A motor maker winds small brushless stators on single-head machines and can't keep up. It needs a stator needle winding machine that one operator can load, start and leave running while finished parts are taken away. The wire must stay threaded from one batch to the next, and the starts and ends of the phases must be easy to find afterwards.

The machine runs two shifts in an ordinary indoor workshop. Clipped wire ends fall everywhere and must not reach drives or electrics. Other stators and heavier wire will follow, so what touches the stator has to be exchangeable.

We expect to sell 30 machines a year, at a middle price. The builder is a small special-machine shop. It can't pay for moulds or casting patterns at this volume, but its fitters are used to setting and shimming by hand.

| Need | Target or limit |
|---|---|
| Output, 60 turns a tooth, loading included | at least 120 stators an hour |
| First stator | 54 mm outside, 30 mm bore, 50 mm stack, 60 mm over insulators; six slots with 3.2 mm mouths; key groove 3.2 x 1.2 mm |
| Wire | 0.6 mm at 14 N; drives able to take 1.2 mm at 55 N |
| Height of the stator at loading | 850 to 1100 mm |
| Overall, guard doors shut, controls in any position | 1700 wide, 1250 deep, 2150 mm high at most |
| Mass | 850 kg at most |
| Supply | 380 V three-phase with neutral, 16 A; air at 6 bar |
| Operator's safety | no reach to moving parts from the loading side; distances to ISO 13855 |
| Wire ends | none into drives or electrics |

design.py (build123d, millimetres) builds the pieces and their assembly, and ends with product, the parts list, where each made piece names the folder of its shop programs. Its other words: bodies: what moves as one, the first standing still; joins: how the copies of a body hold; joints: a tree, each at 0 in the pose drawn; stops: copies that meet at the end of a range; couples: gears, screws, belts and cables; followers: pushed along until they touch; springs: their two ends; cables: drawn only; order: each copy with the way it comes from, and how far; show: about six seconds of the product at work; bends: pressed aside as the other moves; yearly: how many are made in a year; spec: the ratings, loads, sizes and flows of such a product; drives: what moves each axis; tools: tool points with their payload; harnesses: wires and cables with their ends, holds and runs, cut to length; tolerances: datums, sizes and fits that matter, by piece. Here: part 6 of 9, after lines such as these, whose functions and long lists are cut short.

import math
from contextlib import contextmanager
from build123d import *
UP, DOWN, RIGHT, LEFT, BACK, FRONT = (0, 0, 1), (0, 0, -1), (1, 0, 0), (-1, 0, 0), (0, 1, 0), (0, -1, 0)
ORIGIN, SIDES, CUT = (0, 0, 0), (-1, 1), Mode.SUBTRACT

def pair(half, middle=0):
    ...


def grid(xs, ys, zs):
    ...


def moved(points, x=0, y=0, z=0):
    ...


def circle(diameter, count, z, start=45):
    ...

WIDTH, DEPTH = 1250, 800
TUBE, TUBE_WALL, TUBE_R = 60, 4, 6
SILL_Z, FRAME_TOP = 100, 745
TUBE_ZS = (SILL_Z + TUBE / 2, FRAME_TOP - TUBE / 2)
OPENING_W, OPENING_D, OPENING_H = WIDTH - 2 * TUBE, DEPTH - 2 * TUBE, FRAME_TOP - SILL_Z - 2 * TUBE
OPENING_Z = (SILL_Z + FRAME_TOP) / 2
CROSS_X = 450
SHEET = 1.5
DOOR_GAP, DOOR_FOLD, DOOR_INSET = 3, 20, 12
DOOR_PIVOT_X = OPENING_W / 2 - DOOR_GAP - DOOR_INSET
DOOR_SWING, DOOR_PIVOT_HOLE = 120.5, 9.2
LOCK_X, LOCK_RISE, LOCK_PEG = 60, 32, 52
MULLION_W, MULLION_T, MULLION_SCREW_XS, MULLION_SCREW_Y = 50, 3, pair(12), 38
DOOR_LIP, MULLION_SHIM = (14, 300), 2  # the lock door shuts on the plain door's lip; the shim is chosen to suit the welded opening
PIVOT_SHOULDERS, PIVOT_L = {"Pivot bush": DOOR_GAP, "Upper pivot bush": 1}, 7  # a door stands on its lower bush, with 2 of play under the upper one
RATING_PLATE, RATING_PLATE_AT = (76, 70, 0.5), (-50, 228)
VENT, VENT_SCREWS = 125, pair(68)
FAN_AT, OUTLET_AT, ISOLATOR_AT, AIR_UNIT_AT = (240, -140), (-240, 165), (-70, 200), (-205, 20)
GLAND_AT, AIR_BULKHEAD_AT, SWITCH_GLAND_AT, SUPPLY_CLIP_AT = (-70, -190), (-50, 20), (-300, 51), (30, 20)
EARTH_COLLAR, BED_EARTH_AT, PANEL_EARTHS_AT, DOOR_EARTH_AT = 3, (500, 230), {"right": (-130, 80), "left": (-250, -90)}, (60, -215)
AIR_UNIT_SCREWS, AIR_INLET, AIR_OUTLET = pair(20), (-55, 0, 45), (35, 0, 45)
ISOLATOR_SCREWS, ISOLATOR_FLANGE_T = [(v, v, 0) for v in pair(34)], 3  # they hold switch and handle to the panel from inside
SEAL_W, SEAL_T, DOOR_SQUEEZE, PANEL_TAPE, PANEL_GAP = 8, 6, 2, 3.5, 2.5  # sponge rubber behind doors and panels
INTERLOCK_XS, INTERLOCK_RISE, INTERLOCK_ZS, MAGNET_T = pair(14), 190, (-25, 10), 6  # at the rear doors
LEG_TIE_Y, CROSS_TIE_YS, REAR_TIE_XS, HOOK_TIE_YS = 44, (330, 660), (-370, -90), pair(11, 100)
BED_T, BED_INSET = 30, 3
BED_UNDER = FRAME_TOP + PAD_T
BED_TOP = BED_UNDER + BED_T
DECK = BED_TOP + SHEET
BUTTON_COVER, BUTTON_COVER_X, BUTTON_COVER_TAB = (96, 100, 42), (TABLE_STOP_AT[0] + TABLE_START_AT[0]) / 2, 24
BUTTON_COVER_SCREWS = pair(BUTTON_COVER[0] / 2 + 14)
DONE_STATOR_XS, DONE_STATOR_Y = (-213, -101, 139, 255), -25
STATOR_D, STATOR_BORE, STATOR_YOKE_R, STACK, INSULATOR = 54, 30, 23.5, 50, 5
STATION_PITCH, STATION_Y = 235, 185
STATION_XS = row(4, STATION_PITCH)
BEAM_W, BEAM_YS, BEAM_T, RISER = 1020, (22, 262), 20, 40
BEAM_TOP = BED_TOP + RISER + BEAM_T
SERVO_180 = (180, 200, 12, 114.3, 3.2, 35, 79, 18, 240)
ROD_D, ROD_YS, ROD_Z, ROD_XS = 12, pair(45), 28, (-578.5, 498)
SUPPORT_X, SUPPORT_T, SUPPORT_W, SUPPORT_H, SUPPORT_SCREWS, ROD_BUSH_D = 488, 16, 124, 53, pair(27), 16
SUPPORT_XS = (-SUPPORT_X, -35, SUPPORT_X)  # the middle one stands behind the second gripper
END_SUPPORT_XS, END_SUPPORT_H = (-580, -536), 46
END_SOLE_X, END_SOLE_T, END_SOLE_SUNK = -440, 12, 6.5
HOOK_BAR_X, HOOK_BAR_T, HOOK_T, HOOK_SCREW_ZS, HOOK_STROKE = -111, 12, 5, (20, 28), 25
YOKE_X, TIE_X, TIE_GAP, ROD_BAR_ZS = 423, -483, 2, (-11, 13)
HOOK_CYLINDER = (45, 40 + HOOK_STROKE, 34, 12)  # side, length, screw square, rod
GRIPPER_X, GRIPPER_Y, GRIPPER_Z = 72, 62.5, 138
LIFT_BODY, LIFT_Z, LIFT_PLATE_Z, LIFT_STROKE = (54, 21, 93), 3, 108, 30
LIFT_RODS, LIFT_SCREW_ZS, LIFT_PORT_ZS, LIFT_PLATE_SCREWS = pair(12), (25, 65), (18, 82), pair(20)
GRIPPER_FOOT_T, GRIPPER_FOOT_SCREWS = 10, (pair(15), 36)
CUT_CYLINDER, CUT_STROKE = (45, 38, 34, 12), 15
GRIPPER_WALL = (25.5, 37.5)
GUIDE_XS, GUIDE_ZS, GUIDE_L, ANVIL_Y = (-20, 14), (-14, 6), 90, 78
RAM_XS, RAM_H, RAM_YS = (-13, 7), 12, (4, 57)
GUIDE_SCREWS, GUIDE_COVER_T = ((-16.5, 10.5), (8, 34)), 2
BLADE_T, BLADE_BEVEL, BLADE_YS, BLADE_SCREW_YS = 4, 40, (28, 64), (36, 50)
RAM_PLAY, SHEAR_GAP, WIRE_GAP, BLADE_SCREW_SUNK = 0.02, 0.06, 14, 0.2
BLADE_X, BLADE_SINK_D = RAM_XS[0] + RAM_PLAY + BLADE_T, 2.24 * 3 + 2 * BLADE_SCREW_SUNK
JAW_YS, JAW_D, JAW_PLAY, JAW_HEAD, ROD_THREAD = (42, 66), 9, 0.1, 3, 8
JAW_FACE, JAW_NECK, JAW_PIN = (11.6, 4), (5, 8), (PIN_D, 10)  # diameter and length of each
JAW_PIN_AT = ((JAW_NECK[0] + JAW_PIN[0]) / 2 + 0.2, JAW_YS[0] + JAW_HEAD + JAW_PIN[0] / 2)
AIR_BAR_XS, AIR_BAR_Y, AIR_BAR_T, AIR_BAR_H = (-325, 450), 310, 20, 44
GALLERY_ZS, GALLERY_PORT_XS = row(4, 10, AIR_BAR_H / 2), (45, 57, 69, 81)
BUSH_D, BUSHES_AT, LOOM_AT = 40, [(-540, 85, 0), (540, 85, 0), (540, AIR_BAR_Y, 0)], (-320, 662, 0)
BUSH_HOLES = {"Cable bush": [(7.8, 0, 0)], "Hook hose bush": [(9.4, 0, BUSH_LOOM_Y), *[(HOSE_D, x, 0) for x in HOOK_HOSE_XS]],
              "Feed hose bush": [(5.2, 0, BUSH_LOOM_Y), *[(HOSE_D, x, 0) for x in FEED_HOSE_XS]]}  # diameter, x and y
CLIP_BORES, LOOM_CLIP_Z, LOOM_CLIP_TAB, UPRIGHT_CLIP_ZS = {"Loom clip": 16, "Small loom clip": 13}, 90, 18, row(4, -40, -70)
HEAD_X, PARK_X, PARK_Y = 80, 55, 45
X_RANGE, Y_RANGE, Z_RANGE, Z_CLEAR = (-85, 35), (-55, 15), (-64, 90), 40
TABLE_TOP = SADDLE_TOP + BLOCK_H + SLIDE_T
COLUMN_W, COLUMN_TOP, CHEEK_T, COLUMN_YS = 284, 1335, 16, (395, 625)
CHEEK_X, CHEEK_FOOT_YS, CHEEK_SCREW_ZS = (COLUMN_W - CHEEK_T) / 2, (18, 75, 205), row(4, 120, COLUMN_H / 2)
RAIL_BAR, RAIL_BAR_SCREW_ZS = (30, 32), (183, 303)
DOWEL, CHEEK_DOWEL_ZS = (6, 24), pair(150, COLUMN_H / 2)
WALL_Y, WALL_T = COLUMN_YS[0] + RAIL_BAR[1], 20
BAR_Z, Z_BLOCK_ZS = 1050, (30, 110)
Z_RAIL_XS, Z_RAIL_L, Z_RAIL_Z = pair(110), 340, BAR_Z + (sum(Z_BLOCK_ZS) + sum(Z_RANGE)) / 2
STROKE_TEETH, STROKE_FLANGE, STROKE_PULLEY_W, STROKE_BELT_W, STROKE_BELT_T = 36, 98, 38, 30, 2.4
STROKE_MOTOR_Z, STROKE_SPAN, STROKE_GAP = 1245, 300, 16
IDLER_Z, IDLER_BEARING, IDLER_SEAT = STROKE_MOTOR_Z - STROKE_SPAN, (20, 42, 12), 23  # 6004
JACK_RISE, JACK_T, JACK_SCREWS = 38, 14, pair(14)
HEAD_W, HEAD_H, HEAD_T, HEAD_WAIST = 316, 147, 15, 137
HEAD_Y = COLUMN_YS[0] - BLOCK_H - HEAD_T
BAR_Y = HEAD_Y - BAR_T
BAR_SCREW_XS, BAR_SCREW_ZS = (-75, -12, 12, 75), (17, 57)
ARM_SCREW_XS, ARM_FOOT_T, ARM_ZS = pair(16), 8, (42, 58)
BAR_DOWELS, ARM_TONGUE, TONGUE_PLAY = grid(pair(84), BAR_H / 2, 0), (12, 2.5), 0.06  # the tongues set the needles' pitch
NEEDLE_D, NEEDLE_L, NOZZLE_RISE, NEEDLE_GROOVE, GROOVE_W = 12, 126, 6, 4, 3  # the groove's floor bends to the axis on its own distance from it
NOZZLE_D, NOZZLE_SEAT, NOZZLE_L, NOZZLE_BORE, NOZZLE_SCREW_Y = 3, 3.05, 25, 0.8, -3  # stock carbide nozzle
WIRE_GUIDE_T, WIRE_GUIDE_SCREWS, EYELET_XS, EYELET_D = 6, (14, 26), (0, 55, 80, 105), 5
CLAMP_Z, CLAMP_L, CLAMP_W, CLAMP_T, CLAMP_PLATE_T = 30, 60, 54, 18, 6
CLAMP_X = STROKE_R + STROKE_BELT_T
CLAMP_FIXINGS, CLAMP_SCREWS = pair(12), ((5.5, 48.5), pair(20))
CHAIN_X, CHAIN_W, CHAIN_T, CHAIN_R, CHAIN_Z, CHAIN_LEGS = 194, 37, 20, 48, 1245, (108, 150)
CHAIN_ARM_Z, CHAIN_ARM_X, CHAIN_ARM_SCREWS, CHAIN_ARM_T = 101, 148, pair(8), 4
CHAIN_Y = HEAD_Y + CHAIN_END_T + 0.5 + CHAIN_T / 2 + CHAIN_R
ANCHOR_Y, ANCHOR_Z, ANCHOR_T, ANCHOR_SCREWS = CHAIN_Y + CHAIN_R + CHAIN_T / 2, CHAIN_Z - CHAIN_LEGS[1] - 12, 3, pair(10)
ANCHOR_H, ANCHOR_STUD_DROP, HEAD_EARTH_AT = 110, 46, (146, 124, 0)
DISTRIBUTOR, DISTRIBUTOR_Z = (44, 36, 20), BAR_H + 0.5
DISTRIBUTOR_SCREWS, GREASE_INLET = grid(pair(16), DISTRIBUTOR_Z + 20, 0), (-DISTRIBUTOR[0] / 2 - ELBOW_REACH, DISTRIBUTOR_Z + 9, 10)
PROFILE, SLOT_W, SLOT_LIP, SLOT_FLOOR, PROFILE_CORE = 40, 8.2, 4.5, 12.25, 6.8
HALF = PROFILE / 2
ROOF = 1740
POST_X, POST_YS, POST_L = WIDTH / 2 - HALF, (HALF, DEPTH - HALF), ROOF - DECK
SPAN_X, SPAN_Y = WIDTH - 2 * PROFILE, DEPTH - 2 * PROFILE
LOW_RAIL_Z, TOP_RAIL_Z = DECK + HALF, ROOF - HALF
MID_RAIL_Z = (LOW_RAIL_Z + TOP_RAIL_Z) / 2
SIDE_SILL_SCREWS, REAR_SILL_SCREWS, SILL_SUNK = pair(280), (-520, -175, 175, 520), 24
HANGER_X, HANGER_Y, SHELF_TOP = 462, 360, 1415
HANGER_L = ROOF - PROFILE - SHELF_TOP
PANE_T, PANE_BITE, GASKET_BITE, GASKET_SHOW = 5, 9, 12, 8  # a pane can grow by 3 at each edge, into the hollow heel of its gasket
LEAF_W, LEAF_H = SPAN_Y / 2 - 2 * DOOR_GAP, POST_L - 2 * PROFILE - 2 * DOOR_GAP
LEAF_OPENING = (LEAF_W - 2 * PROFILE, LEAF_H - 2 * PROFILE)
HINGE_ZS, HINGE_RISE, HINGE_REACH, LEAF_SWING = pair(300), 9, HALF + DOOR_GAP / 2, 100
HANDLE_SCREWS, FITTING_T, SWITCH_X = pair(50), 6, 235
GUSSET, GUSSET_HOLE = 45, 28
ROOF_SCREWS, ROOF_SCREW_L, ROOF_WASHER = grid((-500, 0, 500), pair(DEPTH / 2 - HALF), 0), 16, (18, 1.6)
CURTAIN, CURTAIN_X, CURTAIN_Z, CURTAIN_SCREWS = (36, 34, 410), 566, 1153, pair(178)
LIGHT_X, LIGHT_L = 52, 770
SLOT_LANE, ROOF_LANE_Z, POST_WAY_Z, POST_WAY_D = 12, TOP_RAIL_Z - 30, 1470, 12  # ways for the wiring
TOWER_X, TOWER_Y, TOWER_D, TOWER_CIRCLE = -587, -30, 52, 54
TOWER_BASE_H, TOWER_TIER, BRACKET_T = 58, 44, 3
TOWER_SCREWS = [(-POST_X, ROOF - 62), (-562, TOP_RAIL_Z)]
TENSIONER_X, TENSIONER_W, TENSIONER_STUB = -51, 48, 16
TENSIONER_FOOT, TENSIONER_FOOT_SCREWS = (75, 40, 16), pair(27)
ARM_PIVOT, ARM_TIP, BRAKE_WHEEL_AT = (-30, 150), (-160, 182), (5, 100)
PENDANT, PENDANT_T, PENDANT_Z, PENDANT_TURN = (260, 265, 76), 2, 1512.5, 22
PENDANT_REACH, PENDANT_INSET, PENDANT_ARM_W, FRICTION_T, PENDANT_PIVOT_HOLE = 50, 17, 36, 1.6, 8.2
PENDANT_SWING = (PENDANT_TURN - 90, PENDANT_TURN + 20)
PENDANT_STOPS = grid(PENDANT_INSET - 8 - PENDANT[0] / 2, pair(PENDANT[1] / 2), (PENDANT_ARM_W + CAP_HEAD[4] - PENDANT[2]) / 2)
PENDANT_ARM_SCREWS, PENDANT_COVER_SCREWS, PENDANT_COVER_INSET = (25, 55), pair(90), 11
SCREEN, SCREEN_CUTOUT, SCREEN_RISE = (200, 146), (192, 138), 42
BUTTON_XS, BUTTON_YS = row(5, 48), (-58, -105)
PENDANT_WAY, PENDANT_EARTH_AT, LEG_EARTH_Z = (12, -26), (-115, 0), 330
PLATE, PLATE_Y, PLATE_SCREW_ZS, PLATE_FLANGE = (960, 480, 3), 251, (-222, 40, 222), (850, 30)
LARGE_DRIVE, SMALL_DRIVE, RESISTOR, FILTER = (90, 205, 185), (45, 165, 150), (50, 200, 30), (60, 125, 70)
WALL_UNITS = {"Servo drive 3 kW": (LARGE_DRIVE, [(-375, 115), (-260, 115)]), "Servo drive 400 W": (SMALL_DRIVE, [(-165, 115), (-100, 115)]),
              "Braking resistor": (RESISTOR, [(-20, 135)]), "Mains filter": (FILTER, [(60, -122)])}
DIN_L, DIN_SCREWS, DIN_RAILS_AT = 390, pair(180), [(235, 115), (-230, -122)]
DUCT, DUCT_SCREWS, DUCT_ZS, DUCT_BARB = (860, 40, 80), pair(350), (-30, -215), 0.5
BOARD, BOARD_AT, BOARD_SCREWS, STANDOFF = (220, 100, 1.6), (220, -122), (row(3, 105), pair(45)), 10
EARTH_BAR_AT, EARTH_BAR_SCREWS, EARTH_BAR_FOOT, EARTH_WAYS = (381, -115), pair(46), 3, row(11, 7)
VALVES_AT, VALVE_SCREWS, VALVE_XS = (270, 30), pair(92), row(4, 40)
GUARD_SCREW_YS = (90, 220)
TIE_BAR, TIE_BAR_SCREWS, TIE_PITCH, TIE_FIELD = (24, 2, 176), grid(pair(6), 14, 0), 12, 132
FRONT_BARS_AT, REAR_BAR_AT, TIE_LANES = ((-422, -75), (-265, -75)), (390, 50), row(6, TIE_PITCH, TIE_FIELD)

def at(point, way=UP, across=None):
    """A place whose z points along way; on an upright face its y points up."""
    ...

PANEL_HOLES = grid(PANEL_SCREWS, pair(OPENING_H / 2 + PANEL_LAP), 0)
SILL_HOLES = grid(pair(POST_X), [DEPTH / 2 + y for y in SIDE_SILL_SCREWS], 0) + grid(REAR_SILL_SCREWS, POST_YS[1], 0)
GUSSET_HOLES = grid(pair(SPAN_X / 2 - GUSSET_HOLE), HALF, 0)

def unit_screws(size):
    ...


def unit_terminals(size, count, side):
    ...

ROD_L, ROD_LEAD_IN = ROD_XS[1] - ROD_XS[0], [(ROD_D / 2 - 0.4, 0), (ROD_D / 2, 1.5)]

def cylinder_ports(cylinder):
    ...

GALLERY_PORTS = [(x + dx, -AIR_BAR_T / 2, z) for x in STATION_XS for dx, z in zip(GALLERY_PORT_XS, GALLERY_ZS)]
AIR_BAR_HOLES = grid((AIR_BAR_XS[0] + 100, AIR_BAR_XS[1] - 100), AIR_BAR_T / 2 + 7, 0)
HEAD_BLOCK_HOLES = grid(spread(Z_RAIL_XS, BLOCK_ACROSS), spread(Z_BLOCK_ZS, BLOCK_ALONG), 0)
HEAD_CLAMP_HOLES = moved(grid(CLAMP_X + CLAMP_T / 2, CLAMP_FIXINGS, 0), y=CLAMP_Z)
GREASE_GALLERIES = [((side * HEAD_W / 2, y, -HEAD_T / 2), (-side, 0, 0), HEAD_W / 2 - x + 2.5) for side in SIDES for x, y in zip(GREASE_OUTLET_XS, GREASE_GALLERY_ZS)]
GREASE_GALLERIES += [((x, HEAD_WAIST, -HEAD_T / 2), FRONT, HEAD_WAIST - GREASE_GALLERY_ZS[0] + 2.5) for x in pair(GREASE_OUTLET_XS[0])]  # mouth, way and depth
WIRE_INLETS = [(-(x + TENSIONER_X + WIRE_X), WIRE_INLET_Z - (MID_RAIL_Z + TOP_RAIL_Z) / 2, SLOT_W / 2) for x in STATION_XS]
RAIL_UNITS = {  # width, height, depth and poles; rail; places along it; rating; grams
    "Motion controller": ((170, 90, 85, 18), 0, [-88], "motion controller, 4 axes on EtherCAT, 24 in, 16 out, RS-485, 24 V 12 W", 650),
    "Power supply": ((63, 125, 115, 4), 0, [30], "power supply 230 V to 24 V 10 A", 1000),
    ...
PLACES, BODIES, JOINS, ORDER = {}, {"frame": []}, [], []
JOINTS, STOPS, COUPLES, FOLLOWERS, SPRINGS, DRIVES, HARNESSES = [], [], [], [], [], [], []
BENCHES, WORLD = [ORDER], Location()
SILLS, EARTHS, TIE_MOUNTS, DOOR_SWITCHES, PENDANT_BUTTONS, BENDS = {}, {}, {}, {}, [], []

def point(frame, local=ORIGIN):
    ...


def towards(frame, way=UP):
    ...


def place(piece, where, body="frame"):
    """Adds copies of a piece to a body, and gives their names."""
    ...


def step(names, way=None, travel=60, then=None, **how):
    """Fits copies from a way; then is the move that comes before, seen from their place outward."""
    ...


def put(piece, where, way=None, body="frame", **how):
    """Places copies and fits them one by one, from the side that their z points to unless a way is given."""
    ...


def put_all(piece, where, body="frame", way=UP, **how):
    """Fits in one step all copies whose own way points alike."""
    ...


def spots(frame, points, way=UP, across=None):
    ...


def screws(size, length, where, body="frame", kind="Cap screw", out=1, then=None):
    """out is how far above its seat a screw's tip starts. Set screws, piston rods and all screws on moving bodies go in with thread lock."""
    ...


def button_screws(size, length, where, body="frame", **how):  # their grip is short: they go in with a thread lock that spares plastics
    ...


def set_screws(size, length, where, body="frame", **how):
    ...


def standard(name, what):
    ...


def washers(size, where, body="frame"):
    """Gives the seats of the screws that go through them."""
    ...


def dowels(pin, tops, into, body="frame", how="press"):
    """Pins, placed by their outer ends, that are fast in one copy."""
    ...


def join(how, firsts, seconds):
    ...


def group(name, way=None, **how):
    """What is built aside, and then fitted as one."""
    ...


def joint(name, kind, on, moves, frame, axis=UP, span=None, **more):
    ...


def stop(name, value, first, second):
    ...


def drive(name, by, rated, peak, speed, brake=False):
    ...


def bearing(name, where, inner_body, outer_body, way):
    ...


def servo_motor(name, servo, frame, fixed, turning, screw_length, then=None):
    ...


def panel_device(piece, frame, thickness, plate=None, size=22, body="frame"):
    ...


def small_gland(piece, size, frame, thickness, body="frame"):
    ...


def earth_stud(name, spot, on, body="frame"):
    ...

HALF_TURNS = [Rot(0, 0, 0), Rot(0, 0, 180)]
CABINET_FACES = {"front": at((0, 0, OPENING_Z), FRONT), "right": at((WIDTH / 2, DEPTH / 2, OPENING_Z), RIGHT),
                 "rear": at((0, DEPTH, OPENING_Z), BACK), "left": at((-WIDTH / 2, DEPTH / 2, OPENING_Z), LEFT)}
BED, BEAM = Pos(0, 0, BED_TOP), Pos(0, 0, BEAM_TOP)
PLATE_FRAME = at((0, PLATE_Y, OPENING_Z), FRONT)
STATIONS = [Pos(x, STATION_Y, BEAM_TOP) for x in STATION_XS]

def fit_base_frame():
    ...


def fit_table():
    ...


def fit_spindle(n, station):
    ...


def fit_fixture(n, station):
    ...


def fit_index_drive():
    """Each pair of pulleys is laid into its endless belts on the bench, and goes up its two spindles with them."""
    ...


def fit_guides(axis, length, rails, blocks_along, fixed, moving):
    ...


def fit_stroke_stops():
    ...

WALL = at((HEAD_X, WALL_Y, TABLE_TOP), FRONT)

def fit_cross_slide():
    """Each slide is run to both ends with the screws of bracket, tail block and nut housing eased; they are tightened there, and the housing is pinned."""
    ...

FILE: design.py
def fit_stroke_drive():
    motor, idler = WALL * Pos(0, STROKE_MOTOR_Z - TABLE_TOP, 0), WALL * Pos(0, IDLER_Z - TABLE_TOP, 0)
    rails = spots(WALL, grid(Z_RAIL_XS, Z_RAIL_Z - TABLE_TOP, RAIL_BAR[1]), UP, BACK)
    fit_guides("Z", Z_RAIL_L, rails, [BAR_Z + z - Z_RAIL_Z for z in Z_BLOCK_ZS], "column", "head")
    fit_stroke_stops()
    put("Jack block", idler * Pos(0, JACK_RISE, 0), body="column")
    screws(5, 20, spots(idler, grid(JACK_SCREWS, JACK_RISE, JACK_T - 5)), "column")
    with group("idler", FRONT, travel=60):
        put("Idler stud", idler, body="column")
        with group("idler pulley", FRONT):
            loose_wheel = put("Idler pulley", idler * Pos(0, 0, STROKE_GAP), body="idler")
            for z in (IDLER_SEAT, IDLER_SEAT + IDLER_BEARING[2]):
                join("press", bearing("Idler", idler * Pos(0, 0, z), "column", "idler", FRONT)[1], loose_wheel)
        cap = idler * Pos(0, 0, IDLER_SEAT + 2 * IDLER_BEARING[2])
        put("Idler cap", cap, body="column")
        button_screws(6, 12, [cap * Pos(0, 0, 3)], "column")
    screws(12, 35, washers(12, spots(idler, [(0, 0, -WALL_T)], DOWN), "column"), "column")
    put(standard("Jack nut", "ISO4032 M6"), spots(idler, [(0, JACK_RISE + 8, JACK_T / 2)], BACK), body="column", travel=20)
    screws(6, 30, spots(idler, [(0, 55, JACK_T / 2)], BACK), "column")
    unit = servo_motor("Stroke motor", SERVO_180, motor * at((0, 0, -WALL_T), UP, LEFT), "column", "stroke rotor", 35)
    pulley = motor * at((0, 0, STROKE_GAP), UP, LEFT)
    wheel = put("Stroke pulley", pulley, body="stroke rotor")
    set_screws(5, 8, spots(pulley, [(0, SERVO_180[5] / 2 + 8, -6.5)], BACK), "stroke rotor", out=45)
    clip = at((HEAD_X - CHEEK_X, COLUMN_YS[1], TABLE_TOP + LOOM_CLIP_Z - LOOM_CLIP_TAB), BACK)
    put("Loom clip", clip, body="column")
    button_screws(4, 8, spots(clip, [(0, 0, 2)]), "column")
    belt = put("Stroke belt", idler * at((0, 0, STROKE_GAP + (STROKE_PULLEY_W - STROKE_BELT_W) / 2), UP, BACK), body="column", in_place="wound")  # hung on the motor's pulley, then slid on to the raised idler
    joint("z axis", "slide", "column", "head", Pos(HEAD_X, HEAD_Y + HEAD_T, BAR_Z + CLAMP_Z), UP, Z_RANGE)
    joint("stroke rotor", "hinge", "column", "stroke rotor", motor)
    joint("idler", "hinge", "column", "idler", idler)
    COUPLES.append({"follows": "stroke rotor", "drive": "z axis", "between": [*wheel, "Belt clamp-1"], "belt": belt[0]})
    COUPLES.append({"follows": "idler", "drive": "stroke rotor", "between": loose_wheel + wheel, "belt": belt[0]})
    drive("z axis", unit, 410, 1050, 2200, True)


NEEDLES = [Pos(x + PARK_X, STATION_Y + PARK_Y, BAR_Z + ARM_ZS[1]) for x in STATION_XS]


def fit_head():
    plate, bar = at((HEAD_X, HEAD_Y, BAR_Z), FRONT), at((HEAD_X, BAR_Y, BAR_Z), FRONT)
    clamp = Pos(HEAD_X + CLAMP_X, HEAD_Y + HEAD_T, BAR_Z + CLAMP_Z)
    put("Belt block", clamp, RIGHT, "head", travel=5, then=(0, -70, 0))
    put("Belt clamp", clamp * Pos(-STROKE_BELT_T, 0, 0), FRONT, "head")
    screws(4, 25, spots(clamp, grid(-STROKE_BELT_T - CLAMP_PLATE_T, *CLAMP_SCREWS), LEFT), "head")
    with group("head plate", FRONT):
        put("Head plate", plate, body="head")
        set_screws(5, 8, [plate * at(start, tuple(-Vector(way))) for start, way, _ in GREASE_GALLERIES], "head")  # plugs, set with thread sealant
        put("Grease distributor", plate, body="head")
        screws(4, 25, spots(plate, moved(DISTRIBUTOR_SCREWS, z=DISTRIBUTOR[2] - 4)), "head")
    screws(5, 16, spots(plate, moved(HEAD_BLOCK_HOLES, z=-5.2)), "head")
    screws(6, 20, spots(plate, moved(HEAD_CLAMP_HOLES, z=-7)), "head")
    put("Needle bar", bar, body="head")
    screws(6, 20, spots(bar, grid(BAR_SCREW_XS, BAR_SCREW_ZS, -7)), "head")
    dowels(DOWEL, spots(plate, moved(BAR_DOWELS, z=DOWEL[1] / 2)), "Head plate-1", "head")
    for n, (x, top) in enumerate(zip(STATION_XS, NEEDLES), 1):
        arm, tip = Pos(HEAD_X + x, BAR_Y, BAR_Z), top * Pos(0, 0, -NEEDLE_L)
        with group(f"needle {n}", UP):
            put("Needle arm", arm, body="head")
            put("Needle", tip, DOWN, "head")
            set_screws(5, 8, spots(top, [(0, -13.5, (ARM_ZS[0] - ARM_ZS[1]) / 2)], FRONT), "head")
            put("Nozzle", tip * at((0, 0, NOZZLE_RISE), FRONT), body="head")
            set_screws(3, 4, spots(tip, [(0, NOZZLE_SCREW_Y, NOZZLE_RISE - NOZZLE_D / 2 - 4)], DOWN), "head")
            guide = put("Wire guide", top, body="head")
            screws(3, 12, spots(top, grid(WIRE_GUIDE_SCREWS, 0, WIRE_GUIDE_T)), "head")
            join("glue", put_all("Eyelet", spots(top, grid(EYELET_XS[0], NEEDLE_GROOVE + 1, WIRE_GUIDE_T)), "head"), guide)  # the other holes serve other tooling
        screws(5, 20, spots(arm, grid(ARM_SCREW_XS, -ARM_FOOT_T, BAR_SCREW_ZS), FRONT), "head")
    for side in SIDES:
        anchor = Pos(HEAD_X + side * COLUMN_W / 2, ANCHOR_Y, ANCHOR_Z) * Rot(0, 90 - 90 * side, 0)
        put("Chain anchor", anchor, (side, 0, 0), "column")
        screws(4, 12, spots(anchor, grid(ANCHOR_T, 18, ANCHOR_SCREWS), RIGHT), "column")
        put("Energy chain", Pos(HEAD_X + side * CHAIN_X, CHAIN_Y, CHAIN_Z), body="column")
        button_screws(4, 6, spots(anchor, moved(grid(ANCHOR_SCREWS, -2.5, 0), CHAIN_X - COLUMN_W / 2), FRONT), "column", out=14, then=(side * 60, 0, 0))
        chain_arm = plate * Pos(side * CHAIN_ARM_X, CHAIN_ARM_Z, 0) * Rot(0, 0, 90 - 90 * side)
        with group(f"chain arm {len(PLACES['Energy chain'])}", FRONT):
            put("Chain arm", chain_arm, body="head")
            put("Chain end", Pos(HEAD_X + side * CHAIN_X, HEAD_Y, BAR_Z + CHAIN_ARM_Z), BACK, "head")
            button_screws(4, 8, spots(chain_arm, grid(CHAIN_X - CHAIN_ARM_X, CHAIN_ARM_SCREWS, CHAIN_ARM_T)), "head")
        screws(4, 12, spots(chain_arm, grid(0, CHAIN_ARM_SCREWS, CHAIN_ARM_T)), "head")
    nipple, earth = spots(WORLD, grid(pair(CHAIN_X, HEAD_X), ANCHOR_Y, ANCHOR_Z - ANCHOR_STUD_DROP), FRONT, UP)
    put("Grease nipple", nipple, body="column", travel=10)
    put("Earth screw M5", earth, body="column", travel=10)
    put("Earth screw M4", plate * Pos(HEAD_EARTH_AT), body="head", travel=10)


def fit_elbows(frame, ports, way, outlet, body):
    return put_all("Air elbow", spots(frame, ports, way, outlet), body, travel=6)


def compact_cylinder(name, cylinder, frame, fixed, moving, screw_length, outlet):
    unit = step(place(f"{name} cylinder", frame, fixed) + place(f"{name} piston rod", frame, moving), towards(frame, DOWN))
    screws(4, screw_length, spots(frame, grid(pair(cylinder[2] / 2), pair(cylinder[2] / 2), -cylinder[1]), DOWN), fixed)
    fit_elbows(frame, grid(cylinder[0] / 2, 0, cylinder_ports(cylinder)), RIGHT, outlet, fixed)
    return unit

def fit_hooks():
    line = Pos(0, STATION_Y, BEAM_TOP + ROD_Z)
    with group("rod end support", UP):
        support = put("Rod end support", line * Pos(0, 0, -ROD_Z))
        join("press", put_all("Rod bush", spots(line, grid(END_SUPPORT_XS[1] - SUPPORT_T, ROD_YS, 0), RIGHT), travel=25), support)
    screws(6, 16, spots(line, grid(SUPPORT_XS[0], SUPPORT_SCREWS, END_SOLE_T - END_SOLE_SUNK - ROD_Z)))
    for n, x in enumerate(SUPPORT_XS[1:], 1):
        foot = Pos(x, STATION_Y, BEAM_TOP)
        with group(f"rod support {n}", UP):
            support = put("Rod support", foot)
            join("press", put_all("Rod bush", spots(foot, grid(-SUPPORT_T / 2, ROD_YS, ROD_Z), RIGHT)), support)
        screws(6, 40, spots(foot, grid(0, SUPPORT_SCREWS, SUPPORT_H - 23)))
    bars, yoke, tie = [line * Pos(x + HOOK_BAR_X, 0, 0) for x in STATION_XS], line * Pos(YOKE_X, 0, 0), line * Pos(TIE_X, 0, 0)
    for n, bar in enumerate(bars, 1):
        with group(f"hook {n}", UP):
            put("Hook bar", bar, body="hooks")
            put("Wire hook", bar, BACK, "hooks")
            screws(4, 12, spots(bar, grid(0, HOOK_T / 2, HOOK_SCREW_ZS), BACK), "hooks")
    put("Rod yoke", yoke, body="hooks")
    put("Rod tie", tie, body="hooks")
    put("Hook rod", spots(line, grid(ROD_XS[0], ROD_YS, 0), RIGHT), LEFT, "hooks", travel=ROD_L)
    set_screws(5, 8, spots([*bars, yoke, tie], grid(0, ROD_YS, ROD_D / 2 + 8)), "hooks")
    unit = compact_cylinder("Hook", HOOK_CYLINDER, line * at((SUPPORT_X + SUPPORT_T / 2, 0, 0), LEFT, UP), "frame", "hooks", 75, FRONT)
    joint("hooks", "slide", "frame", "hooks", line, RIGHT, [0, HOOK_STROKE])
    drive("hooks", unit, 400, 480, 150)


def fit_gripper(n, x):
    lift, ram, jaw = f"lift {n}", f"cut {n}", f"jaw {n}"
    base = Pos(x + GRIPPER_X, GRIPPER_Y, BEAM_TOP)
    guide = base * Pos(0, GRIPPER_WALL[1], GRIPPER_Z)
    put("Gripper foot", base)
    screws(6, 20, spots(base, grid(*GRIPPER_FOOT_SCREWS, GRIPPER_FOOT_T)))
    with group(f"gripper {n}", FRONT):
        lifter = step(place("Lift cylinder", base) + place("Lift piston rod", base, lift))
        fit_elbows(base, grid(-LIFT_BODY[0] / 2, 0, LIFT_PORT_ZS), LEFT, BACK, "frame")
        put("Gripper bracket", base * Pos(0, 0, LIFT_PLATE_Z), body=lift)
        screws(4, 10, spots(base, grid(LIFT_PLATE_SCREWS, 0, LIFT_PLATE_Z + 2.8)), lift)
        cutter = compact_cylinder("Cut", CUT_CYLINDER, base * at((0, GRIPPER_WALL[0], GRIPPER_Z), BACK), lift, ram, 45, FRONT)
        with group(ram, BACK):
            slide = put("Cutter ram", guide, body=ram)
            seat = guide * at((0, RAM_YS[0] + ROD_THREAD, 0), BACK)
            spring = put("Jaw spring", seat, BACK, ram)
            pin = put("Gripper jaw", guide * at((0, JAW_YS[0], 0), BACK), BACK, jaw)
            keeper = dowels(JAW_PIN, spots(guide, [(*JAW_PIN_AT, JAW_PIN[1] / 2)]), *slide, ram, "glue")
            blade = guide * Pos(BLADE_X - BLADE_T, 0, 0)
            put("Cutter blade", blade, LEFT, ram)
            screws(3, 8, spots(blade, grid(BLADE_SCREW_SUNK, BLADE_SCREW_YS, 0), LEFT), ram, "Countersunk screw")
        anvil = put("Cutter guide", guide, BACK, lift)
        put("Guide cover", guide * Pos(0, 0, GUIDE_ZS[1]), body=lift)
        screws(3, 30, spots(guide, grid(*GUIDE_SCREWS, GUIDE_ZS[1] + GUIDE_COVER_T)), lift)
    screws(4, 25, spots(base, grid(0, 4.5 - LIFT_BODY[1] / 2, LIFT_SCREW_ZS), FRONT))
    joint(lift, "slide", "frame", lift, base * Pos(0, 0, LIFT_PLATE_Z), UP, [0, LIFT_STROKE])
    joint(ram, "slide", lift, ram, guide, BACK, [0, CUT_STROKE])
    joint(jaw, "slide", ram, jaw, guide * Pos(0, JAW_YS[0], 0), BACK, [ANVIL_Y - JAW_YS[1] - CUT_STROKE, 0])
    stop(jaw, 0, *pin, *keeper)
    FOLLOWERS.append({"joint": jaw, "between": pin + anvil, "toward": 1})
    SPRINGS.append({"copy": spring[0], "from": [ram, point(seat)], "to": [jaw, point(guide, (0, JAW_YS[0], 0))]})
    drive(lift, lifter, 200, 240, 200)
    drive(ram, cutter, 400, 480, 200)


def fit_bed_services():
    bar, (left, right) = BED * Pos(0, AIR_BAR_Y, 0), AIR_BAR_XS
    with group("air bar", UP):
        put("Air bar", bar)
        put_all("Hose fitting", spots(bar, GALLERY_PORTS, FRONT) + spots(bar, grid(right, 0, GALLERY_ZS), RIGHT))
        set_screws(5, 8, spots(bar, grid(left, 0, GALLERY_ZS), LEFT))  # plugs, set with thread sealant
    screws(5, 16, spots(bar, moved(AIR_BAR_HOLES, z=5)))
    for name, spot in zip(BUSH_HOLES, spots(Pos(0, 0, DECK), BUSHES_AT)):
        join("press", put(name, spot), ["Bed plate-1"])
    put("Cable gland", BED * Pos(LOOM_AT))


def fit_electrics():
    plate, guard = PLATE_FRAME, Pos(0, 0, FRAME_TOP - TUBE)
    EARTHS["bed"], = put("Earth screw M5", at((*BED_EARTH_AT, BED_UNDER), DOWN), travel=110)
    put("Belt guard", guard, FRONT, travel=260)
    button_screws(6, 10, spots(guard, grid(pair(CROSS_X), GUARD_SCREW_YS, -SHEET), DOWN))
    clips = spots(plate, grid(-CROSS_X, UPRIGHT_CLIP_ZS, -PLATE[2] - 8), DOWN, LEFT)
    put_all("Loom clip", clips[:2])
    put_all("Small loom clip", clips[2:])
    button_screws(4, 8, spots(clips, [(0, 0, 2)]))
    with group("mounting plate", FRONT, travel=330):
        put("Mounting plate", plate)
        bars = [plate * Pos(*p) for p in FRONT_BARS_AT] + spots(plate, [(*REAR_BAR_AT, -PLATE[2])], DOWN, LEFT)
        put_all("Tie bar", bars)
        button_screws(4, 6, spots(bars, moved(TIE_BAR_SCREWS, z=TIE_BAR[1])))
        for name, (size, places) in WALL_UNITS.items():
            units = [plate * Pos(*p) for p in places]
            terminals = place("Filter terminals", units) + place("Filter conductor", spots(units, unit_terminals(size, 5, 0))) if size is FILTER else []
            step(place(name, units) + terminals, FRONT)
            button_screws(4, 6, spots(units, moved(unit_screws(size), z=3)))
        rails = [plate * Pos(*p) for p in DIN_RAILS_AT]
        names = put_all("DIN rail", rails)
        button_screws(4, 6, spots(rails, grid(DIN_SCREWS, 0, 1)))
        for name, (_, rail, xs, _, _) in RAIL_UNITS.items():
            join("snap", put(name, spots(rails[rail], grid(xs, 0, 0))), [names[rail]])
        put_all("Wiring duct", spots(plate, grid(0, DUCT_ZS, 0)))
        button_screws(4, 6, spots(plate, grid(DUCT_SCREWS, DUCT_ZS, 2)))
        put("Earth bar", plate * Pos(*EARTH_BAR_AT))
        button_screws(4, 6, spots(plate * Pos(*EARTH_BAR_AT), grid(EARTH_BAR_SCREWS, 0, EARTH_BAR_FOOT)))
        board = plate * Pos(*BOARD_AT)
        put_all("Board spacer", spots(board, grid(*BOARD_SCREWS, 0)))
        put("Interface board", board * Pos(0, 0, STANDOFF))
        button_screws(3, 6, spots(board, grid(*BOARD_SCREWS, STANDOFF + BOARD[2])))
        valves = plate * at((*VALVES_AT, -PLATE[2]), DOWN, LEFT)
        put("Valve manifold", valves)
        button_screws(4, 6, spots(valves, grid(VALVE_SCREWS, 0, 3)))
    button_screws(6, 10, spots(plate, grid(pair(CROSS_X), PLATE_SCREW_ZS, 0)))


def tie_mount(name, on, spot, **how):
    TIE_MOUNTS[name], = put("Tie mount", spot, travel=15, **how)
    join("glue", [TIE_MOUNTS[name]], [on])


def fit_tie_mounts():
    ceiling = FRAME_TOP - TUBE
    for n, x in enumerate(STATION_XS, 1):
        tie_mount(f"station {n}", "Station plate-1", at((x - 25, BEAM_YS[1], BEAM_TOP - BEAM_T / 2), BACK))
    tie_mount("upright", "Plate upright-2", PLATE_FRAME * at((CROSS_X, 160, -PLATE[2] - 8), DOWN, BACK))
    for n, (side, hook_y, cross_y, rear_x) in enumerate(zip(SIDES, HOOK_TIE_YS, CROSS_TIE_YS, REAR_TIE_XS), 1):
        tie_mount(f"leg {n}", f"Leg-{n}", at((side * OPENING_W / 2, LEG_TIE_Y, OPENING_Z + 100), (-side, 0, 0), UP))
        tie_mount(f"hook hose {n}", "Side tube-2", at((OPENING_W / 2, hook_y, TUBE_ZS[1]), LEFT, UP), then=(0, 0, -80))
        tie_mount(f"cross tube {n}", "Cross tube-2", at((-CROSS_X, cross_y, ceiling), DOWN, BACK))
        tie_mount(f"rear tube {n}", "Long tube-4", at((rear_x, DEPTH - LEG_TIE_Y, ceiling), DOWN))


def fit_wiring_covers():
    for piece in ("Duct divider", "Duct lid"):
        for n, spot in enumerate(PLACES["Wiring duct"], 1):
            join("snap", put(piece, spot), [f"Wiring duct-{n}"])
    face, behind = SPAN_X / 2, HANGER_Y + HALF
    covers = [("Post slot cover", f"Front post-{n}", at((side * face, HALF, 1175), (-side, 0, 0), UP)) for n, side in enumerate(SIDES, 1)]
    covers += [("Beam slot cover", "Roof beam-1", at((5, behind, TOP_RAIL_Z), BACK)), ("Short slot cover", "Front post-1", at((-face, HALF, 1495), RIGHT, UP)),
               ("Short slot cover", "Side rail-1", at((-face, 150, TOP_RAIL_Z), RIGHT)), ("Short slot cover", "Hanger-1", at((-HANGER_X, behind, SHELF_TOP + HANGER_L / 2), BACK, UP))]
    covers += [("Short slot cover", "Tensioner rail-1", foot * at((100, HALF, -HALF), BACK)) for foot in TENSIONERS[:-1]]
    for piece, on, spot in covers:
        join("snap", put(piece, spot, travel=50, then=(0, 0, -35)), [on])
    cover = Pos(BUTTON_COVER_X, BED_INSET, BED_TOP - BED_T / 2)
    put("Button cover", cover, FRONT, travel=5, then=(0, 0, -80))
    button_screws(6, 10, spots(cover, grid(BUTTON_COVER_SCREWS, -SHEET, 0), FRONT), out=5, then=(0, 0, -80))


def fit_side_panel(side, vent, vent_at):
    face = CABINET_FACES[side] * Pos(0, 0, PANEL_GAP + SHEET)
    join("glue", put("Panel seal", CABINET_FACES[side]), SILLS[side])
    with group(f"{side} panel", towards(face)):
        panel = put(f"{side.title()} panel", face)
        earth_stud(f"{side} panel", face * at((*PANEL_EARTHS_AT[side], -SHEET), DOWN), panel)
        put(vent, face * Pos(*vent_at))
        button_screws(4, 8, spots(face * Pos(*vent_at), grid(VENT_SCREWS, VENT_SCREWS, -SHEET), DOWN))
        if side == "right":
            put("Isolator handle", face * Pos(*ISOLATOR_AT))
            put("Isolator", face * Pos(*ISOLATOR_AT, -SHEET), towards(face, DOWN))
            screws(4, 10, spots(face * Pos(*ISOLATOR_AT, -SHEET - ISOLATOR_FLANGE_T), ISOLATOR_SCREWS, DOWN))
            panel_device("Mains gland", face * Pos(*GLAND_AT), SHEET, size=25)
            clip = face * at((*SUPPLY_CLIP_AT, -SHEET), DOWN, BACK)
            put("Small loom clip", clip)
            button_screws(4, 8, [face * Pos(*SUPPLY_CLIP_AT)])
            put(standard("Nut M4", "ISO4032 M4"), clip * Pos(0, 0, 2), travel=20)
            panel_device("Air bulkhead", face * Pos(*AIR_BULKHEAD_AT), SHEET, size=16)
            small_gland("Sensor gland", 12, face * Pos(*SWITCH_GLAND_AT), SHEET)
            air = face * Pos(*AIR_UNIT_AT)
            put("Air unit", air)
            button_screws(4, 8, spots(air, grid(AIR_UNIT_SCREWS, 0, -SHEET), DOWN))
            put("Air fitting", [air * at(AIR_INLET, LEFT), air * at(AIR_OUTLET, RIGHT)])
    put_all("Panel screw", spots(face, PANEL_HOLES), travel=15)


def fit_cabinet_doors(end):
    face, sill_y = CABINET_FACES[end], -OPENING_H / 2
    lock, axis = f"{end} lock", face * Pos(LOCK_X, LOCK_RISE, 0)
    interlocks = dict(zip(SIDES, spots(face, grid(INTERLOCK_XS, INTERLOCK_RISE, 0)))) if end == "rear" else {}  # the belts run behind the rear doors
    with group(f"{end} mullion", towards(face)):
        mullion = put("Mullion", face * Pos(0, 0, -DOOR_FOLD))
        for switch in interlocks.values():
            panel_device("Cabinet switch", switch * Pos(0, 0, -DOOR_FOLD), MULLION_T, size=12)
    put("Mullion shim", face * at((0, -sill_y, -MULLION_SCREW_Y), FRONT, RIGHT), towards(face))
    feet = [face * turn * at((x, sill_y + MULLION_T + shim, -MULLION_SCREW_Y), BACK) for turn, shim in zip(HALF_TURNS, (0, MULLION_SHIM)) for x in MULLION_SCREW_XS]
    button_screws(6, 10, feet, then=towards(face, (60, 0, 0)))
    seals = put_all("Door seal", [face * turn * Pos(0, 0, DOOR_SQUEEZE - DOOR_FOLD) for turn in HALF_TURNS])
    join("glue", seals, SILLS[end])
    for side, piece in ((-1, "Plain door"), (1, "Lock door")):
        body, pivot = f"{end} {piece.lower()}", face * Pos(side * DOOR_PIVOT_X, 0, 0)
        bushes = spots([pivot * turn for turn in HALF_TURNS], [(0, sill_y, -DOOR_FOLD / 2)], BACK)
        with group(body, towards(face)):
            door = put(piece, pivot, body=body)
            earth_stud(body, pivot * at((-side * DOOR_EARTH_AT[0], DOOR_EARTH_AT[1], -SHEET), DOWN), door, body)
            for name, bush in zip(PIVOT_SHOULDERS, bushes):
                put(name, bush, towards(bush, DOWN))
            if interlocks:
                join("glue", put("Door magnet", interlocks[side] * at((0, 0, -SHEET), DOWN), body=body), door)
            if side > 0:
                unit = step(place("Lock body", axis, body) + place("Lock handle", axis, lock), towards(face))
                put("Panel nut M22", axis * at((0, 0, -SHEET), DOWN), body=body)
            elif end == "front":
                join("glue", put("Rating plate", face * Pos(*RATING_PLATE_AT), body=body), door)
        button_screws(6, 12, spots(bushes, [(0, 0, PIVOT_L)]), out=SEAL_W, then=towards(face, (0, 0, -80)))
        joint(body, "hinge", "frame", body, pivot * Pos(0, 0, -DOOR_FOLD / 2), (0, side, 0), [0, DOOR_SWING], after={lock: 90} if side > 0 else {f"{end} lock door": 30})
        stop(body, 0, *door, *mullion)
        BENDS.append([seals[side < 0], *door])
    cam = axis * Pos(0, 0, -DOOR_FOLD - MULLION_T)
    put("Lock cam", cam, towards(face, DOWN), lock, travel=50)
    button_screws(4, 8, spots(cam, [(0, 0, -3)], DOWN), lock, out=45, then=(0, 0, -150))
    joint(lock, "hinge", body, lock, axis, span=[0, 90], holds_by=unit)


def put_rail(piece, where, length, way, body="frame", nuts=()):
    """A profile with a button screw in each end, whose heads slide into the slots of the profiles that it meets."""
    with group(f"{piece.lower()} {len(PLACES.get(piece, [])) + 1}", way):
        names = put(piece, where, body=body)
        if nuts:
            put_slot_nuts(nuts, body)
        button_screws(8, 20, [where * at((0, 0, end * (length / 2 + SLOT_LIP)), (0, 0, end)) for end in SIDES], body)
    return names


def put_slot_nuts(where, body="frame"):
    put_all("Slot nut", list(where), body, RIGHT)


def slot_screws(nuts, thickness, body="frame", **how):
    button_screws(6, 12 if thickness == BRACKET_T else 16, spots(list(nuts), [(0, 0, thickness)]), body, **how)


def put_pane(piece, gasket, where, way, body="frame"):
    with group(f"{piece.lower()} {len(PLACES.get(piece, [])) + 1}", way):
        put(piece, where, body=body)
        put(gasket, where, towards(where, DOWN), body)


GUARD_SIDES = {"left": at((-WIDTH / 2, DEPTH / 2, MID_RAIL_Z), LEFT), "right": at((WIDTH / 2, DEPTH / 2, MID_RAIL_Z), RIGHT)}
LEAVES = {f"{side} {'front' if (side == 'right') == (k == 0) else 'rear'} guard door": (face * turn * Pos(DOOR_GAP / 2 - SPAN_Y / 2, 0, 0), 1 - 2 * k)
          for side, face in GUARD_SIDES.items() for k, turn in enumerate(HALF_TURNS)}
HINGE_NUTS = {name: spots(leaf, grid(-HINGE_REACH, HINGE_ZS, 0), UP, (0, up, 0)) for name, (leaf, up) in LEAVES.items()}
SWITCH_NUTS = {name: leaf * at((SWITCH_X, up * (TOP_RAIL_Z - MID_RAIL_Z), -PROFILE), DOWN, LEFT) for name, (leaf, up) in LEAVES.items()}
GUSSET_POST_NUTS = [at((side * SPAN_X / 2, HALF, z), (-side, 0, 0), UP) for side in SIDES for z in (DECK + GUSSET_HOLE, ROOF - PROFILE - GUSSET_HOLE)]
GUSSET_RAIL_NUTS = spots(WORLD, moved(GUSSET_HOLES, z=ROOF - PROFILE), DOWN)
CURTAIN_NUTS = spots(WORLD, moved(grid(pair(POST_X), 0, CURTAIN_SCREWS), z=CURTAIN_Z), FRONT, UP)
PENDANT_ARMS = [Pos(POST_X, 0, PENDANT_Z) * Rot(0, turn, 0) * Pos(0, 0, PENDANT[1] / 2 + FRICTION_T) for turn in (0, 180)]
PENDANT_NUTS = [at(point(arm, (0, 0, -z)), FRONT, UP) for arm in PENDANT_ARMS for z in PENDANT_ARM_SCREWS]
TOWER_NUTS = [at((x, 0, z), FRONT, along) for (x, z), along in zip(TOWER_SCREWS, (UP, LEFT))]
ROOF_NUTS = spots(Pos(0, DEPTH / 2, ROOF), ROOF_SCREWS)
LIGHT = at((LIGHT_X, HANGER_Y - HALF, TOP_RAIL_Z), FRONT)
LIGHT_NUTS = spots(LIGHT, grid(pair(LIGHT_L / 2 + 11), 0, 0))
TENSIONERS = [Pos(x + TENSIONER_X, HANGER_Y, SHELF_TOP) for x in STATION_XS]
TENSIONER_NUTS = spots(TENSIONERS, grid(TENSIONER_FOOT_SCREWS, 0, 0))


def fit_guard_frame():
    for x in pair(POST_X):
        put_rail("Side sill", at((x, DEPTH / 2, LOW_RAIL_Z), BACK), SPAN_Y, UP)
    put_rail("Rear sill", at((0, POST_YS[1], LOW_RAIL_Z), RIGHT), SPAN_X, UP)
    screws(6, 30, spots(WORLD, moved(SILL_HOLES, z=DECK + PROFILE - SILL_SUNK)), out=SILL_SUNK)
    for piece, y in zip(("Front post", "Rear post"), POST_YS):
        put(piece, [Pos(x, y, MID_RAIL_Z) for x in pair(POST_X)])
    put_slot_nuts([*sum(HINGE_NUTS.values(), []), *GUSSET_POST_NUTS, *CURTAIN_NUTS, *PENDANT_NUTS, TOWER_NUTS[0]])
    put_pane("Lower rear pane", "Rear gasket", at((0, POST_YS[1], (LOW_RAIL_Z + MID_RAIL_Z) / 2), BACK), UP)
    put_rail("Long rail", at((0, POST_YS[1], MID_RAIL_Z), RIGHT), SPAN_X, UP)
    upper = at((0, POST_YS[1], (MID_RAIL_Z + TOP_RAIL_Z) / 2), BACK)
    put_pane("Upper rear pane", "Rear gasket", upper, UP)
    join("glue", put_all("Eyelet", spots(upper, WIRE_INLETS)), ["Upper rear pane-1"])
    put_rail("Long rail", at((0, POST_YS[1], TOP_RAIL_Z), RIGHT), SPAN_X, UP, nuts=ROOF_NUTS[1::2])
    put_rail("Long rail", at((0, POST_YS[0], TOP_RAIL_Z), RIGHT), SPAN_X, UP, nuts=[*ROOF_NUTS[::2], *GUSSET_RAIL_NUTS, TOWER_NUTS[1]])
    with group("tensioner gantry", UP):
        put("Tensioner rail", at((0, HANGER_Y, SHELF_TOP - HALF), RIGHT))
        put_slot_nuts(TENSIONER_NUTS)
        for side in SIDES:
            put_rail("Hanger", Pos(side * HANGER_X, HANGER_Y, SHELF_TOP + HANGER_L / 2), HANGER_L, (side, 0, 0))
        put_rail("Roof beam", at((0, HANGER_Y, TOP_RAIL_Z), RIGHT), SPAN_X, RIGHT, nuts=LIGHT_NUTS)
        for x in pair(POST_X):
            put_rail("Side rail", at((x, DEPTH / 2, TOP_RAIL_Z), BACK), SPAN_Y, BACK)
        put_slot_nuts(SWITCH_NUTS.values())
    put("Gusset", [at((side * SPAN_X / 2, HALF, z), (0, side * up, 0), (-side, 0, 0)) for side in SIDES for z, up in ((DECK, 1), (ROOF - PROFILE, -1))], FRONT)
    slot_screws(GUSSET_POST_NUTS + GUSSET_RAIL_NUTS, FITTING_T, out=35)
    button_screws(6, 16, spots(WORLD, moved(GUSSET_HOLES, z=DECK + FITTING_T)), out=35)


def fit_roof():
    put("Roof pane", Pos(0, DEPTH / 2, ROOF))
    put_all("Roof screw", spots(ROOF_NUTS, [(0, 0, PANE_T + ROOF_WASHER[1])]), travel=ROOF_SCREW_L + 1)


def fit_guard_door(body, leaf, up):
    middle, rail_y = leaf * Pos((DOOR_GAP + LEAF_W) / 2, 0, -HALF), LEAF_H / 2 - HALF
    free_x = DOOR_GAP / 2 + LEAF_W - HALF
    hinge_nuts, handle_nuts = spots(leaf, grid(HINGE_REACH, HINGE_ZS, 0), UP, BACK), spots(leaf, grid(free_x, HANDLE_SCREWS, 0), UP, BACK)
    actuator = leaf * at((SWITCH_X + 29, up * rail_y, -PROFILE), DOWN)
    switch = put("Door switch", SWITCH_NUTS[body] * Rot(0, 0, 90 - 90 * up), travel=30)
    DOOR_SWITCHES[body], = switch
    slot_screws([SWITCH_NUTS[body]], FITTING_T, out=12)
    with group(body, towards(leaf)):
        put("Door stile", leaf * at((HINGE_REACH, 0, -HALF), BACK, RIGHT), body=body)
        put_rail("Door rail", middle * at((0, -up * rail_y, 0), RIGHT), LEAF_OPENING[0], DOWN, body)
        put("Door stile", leaf * at((free_x, 0, -HALF), BACK, RIGHT), UP, body)
        put_pane("Door pane", "Door gasket", middle, UP, body)
        top_rail = put_rail("Door rail", middle * at((0, up * rail_y, 0), RIGHT), LEAF_OPENING[0], UP, body, [actuator])
        put_slot_nuts(hinge_nuts + handle_nuts, body)
        for hinge in spots(leaf, grid(0, HINGE_ZS, 0)):
            _, nose = step(place("Fixed hinge leaf", hinge) + place("Moving hinge leaf", hinge, body), towards(leaf))
        put("Door handle", leaf * Pos(free_x, 0, 0), body=body)
        put("Switch actuator", actuator, body=body)
        slot_screws([*hinge_nuts, *handle_nuts, actuator], FITTING_T, body)
    slot_screws(HINGE_NUTS[body], FITTING_T)
    joint(body, "hinge", "frame", body, leaf * Pos(0, 0, HINGE_RISE), FRONT, [0, LEAF_SWING])
    stop(body, 0, *top_rail, *switch)
    side, end = body.split()[:2]
    stop(body, LEAF_SWING, nose, f"{end.title()} post-{1 if side == 'left' else 2}")


def fit_tensioners():
    put_all("Tensioner foot", TENSIONERS, travel=20)
    slot_screws(TENSIONER_NUTS, FITTING_T, out=12)
    for n, foot in enumerate(TENSIONERS, 1):
        body, half = f"tension arm {n}", TENSIONER_W / 2
        pivot = foot * at((half, *ARM_PIVOT), RIGHT, (0, ARM_TIP[0] - ARM_PIVOT[0], ARM_TIP[1] - ARM_PIVOT[1]))
        housing, window = place("Tensioner housing", foot), place("Tensioner window", foot * at((-7, -55, 122), FRONT))
        dial = place("Tensioner dial", foot * at((-half, *BRAKE_WHEEL_AT), LEFT))
        step(housing + dial + window + place("Tensioner arm", pivot, body), UP, 20, (0, -500, 0))
        join("press", dial, housing)
        join("glue", window, housing)
        set_screws(5, 12, spots(foot, [(0, -TENSIONER_STUB / 2 - 12, TENSIONER_FOOT[2] / 2)], FRONT))
        joint(body, "hinge", "frame", body, pivot, span=[0, 45], holds_by="load")


def fit_lamps_and_curtain():
    put("Tube light", LIGHT, travel=50)
    slot_screws(LIGHT_NUTS, BRACKET_T)
    bracket = put("Tower bracket", Pos(TOWER_X, 0, ROOF + PANE_T), FRONT)
    slot_screws(TOWER_NUTS, BRACKET_T)
    tower = Pos(TOWER_X, TOWER_Y, ROOF + PANE_T)
    join("press", put("Post grommet", tower * at((0, 0, -BRACKET_T), DOWN), travel=20), bracket)
    tiers = [place(f"Tower lamp {colour}", tower * Pos(0, 0, TOWER_BASE_H + k * TOWER_TIER))[0] for k, colour in enumerate(("green", "amber", "red"))]
    step(place("Tower lamp base", tower) + tiers, UP)
    button_screws(4, 8, spots(tower, circle(TOWER_CIRCLE, 3, 4, 30)))
    for piece, turn in zip(("Curtain sender", "Curtain receiver"), HALF_TURNS):
        face = at((0, 0, CURTAIN_Z), FRONT) * turn
        back = face * Pos(-CURTAIN_X, 0, BRACKET_T)
        with group(piece.lower(), FRONT):
            step(place(piece, back) + place(f"{piece} cap", spots(back, grid(0, pair(CURTAIN[2] / 2 - 3), 0))))
            put_all("Curtain bracket", spots(face, grid(-POST_X, CURTAIN_SCREWS, 0)), way=DOWN)
            button_screws(4, 8, spots(face, grid(-CURTAIN_X, CURTAIN_SCREWS, 0), DOWN))
    slot_screws(CURTAIN_NUTS, BRACKET_T)


def fit_pendant():
    body, (wide, _, deep) = "pendant", PENDANT
    pivot = Pos(POST_X, -PENDANT_REACH, PENDANT_Z)
    face = pivot * Rot(0, 0, -PENDANT_TURN) * at((wide / 2 - PENDANT_INSET, -deep / 2, 0), FRONT)
    screen, ends = face * Pos(0, SCREEN_RISE, 0), spots(PENDANT_ARMS, [(0, -PENDANT_REACH, 0)])
    arms = put("Pendant arm", PENDANT_ARMS, FRONT)
    slot_screws(PENDANT_NUTS, BRACKET_T)
    join("press", put("Post bush", at((SPAN_X / 2, HALF, POST_WAY_Z), RIGHT)), ["Front post-2"])
    join("press", put("Post grommet", at((WIDTH / 2, HALF, POST_WAY_Z), RIGHT)), ["Front post-2"])
    with group(body, FRONT):
        box = put("Pendant box", face, body=body)
        join("weld", put_all("Weld nut", spots(ends, [(0, 0, -FRICTION_T - PENDANT_T)], DOWN), body, travel=10), box)
        earth_stud(body, face * at((*PENDANT_EARTH_AT, -PENDANT_T), DOWN), box, body)
        seats = [face * at(spot, way) for spot, way in zip(PENDANT_STOPS, (FRONT, BACK))]
        pegs = screws(4, 10, seats, body)
        put_all("Nut M4", spots(seats, [(0, 0, -PENDANT_T)], DOWN), body, travel=10)
        panel, glass = step(place("Touch panel", screen, body) + place("Touch screen", screen, body), towards(face))
        join("glue", [glass], [panel])
        clamps = [screen * turn * Pos(SCREEN_CUTOUT[0] / 2 - 10, 0, 0) for turn in HALF_TURNS]
        put_all("Panel clamp", clamps, body, DOWN)
        button_screws(4, 8, spots(clamps, [(0, 0, -32)], DOWN), body)
        for y, pieces in zip(BUTTON_YS, (("Selector switch", "Green button", "Green button", "Jog button", "Selector switch"),
                                         ("Green button", "Red button", "Yellow button", "Jog button", "Emergency stop"))):
            for x, piece in zip(BUTTON_XS, pieces):
                plate = {"Jog button": None, "Emergency stop": "Stop collar"}.get(piece, "Legend plate")
                PENDANT_BUTTONS.extend(panel_device(piece, face * Pos(x, y, 0), PENDANT_T, plate, 22 if plate else 16, body))
        with group("pendant cover", towards(face, DOWN)):
            put("Pendant cover", face * at((0, 0, -deep), DOWN), body=body)
            small_gland("Small gland", 16, face * at((*PENDANT_WAY, -deep), DOWN), PENDANT_T, body)
        for side in SIDES:
            button_screws(4, 6, spots(face, grid(side * wide / 2, PENDANT_COVER_SCREWS, PENDANT_COVER_INSET - deep), (side, 0, 0)), body)
    washers = put(standard("Friction washer", "NYLON M8"), spots(ends, [(0, 0, -FRICTION_T)]), RIGHT)
    button_screws(8, 16, spots(ends, [(0, 0, BRACKET_T)]), body)
    joint(body, "hinge", "frame", body, pivot, span=PENDANT_SWING, holds_by=[washers[1], *box])
    stop(body, PENDANT_SWING[0], pegs[1], arms[0])
    stop(body, PENDANT_SWING[1], *box, arms[0])


def lay_out_wound_stators():
    for x in DONE_STATOR_XS:
        spot = Pos(x, DONE_STATOR_Y, DECK)
        stator = place("Stator", spot)
        step(stator + place("Stator winding", spot * Pos(0, 0, STACK + INSULATOR + 1)), UP, travel=50)
        join("rests", stator, ["Table cover-1"])


fit_base_frame()
fit_table()
fit_tie_mounts()
for number, station in enumerate(STATIONS, 1):
    fit_spindle(number, station)
fit_bed_services()
fit_cross_slide()
fit_index_drive()
fit_stroke_drive()
for number, station in enumerate(STATIONS, 1):
    fit_fixture(number, station)
fit_hooks()
for number, station_x in enumerate(STATION_XS, 1):
    fit_gripper(number, station_x)
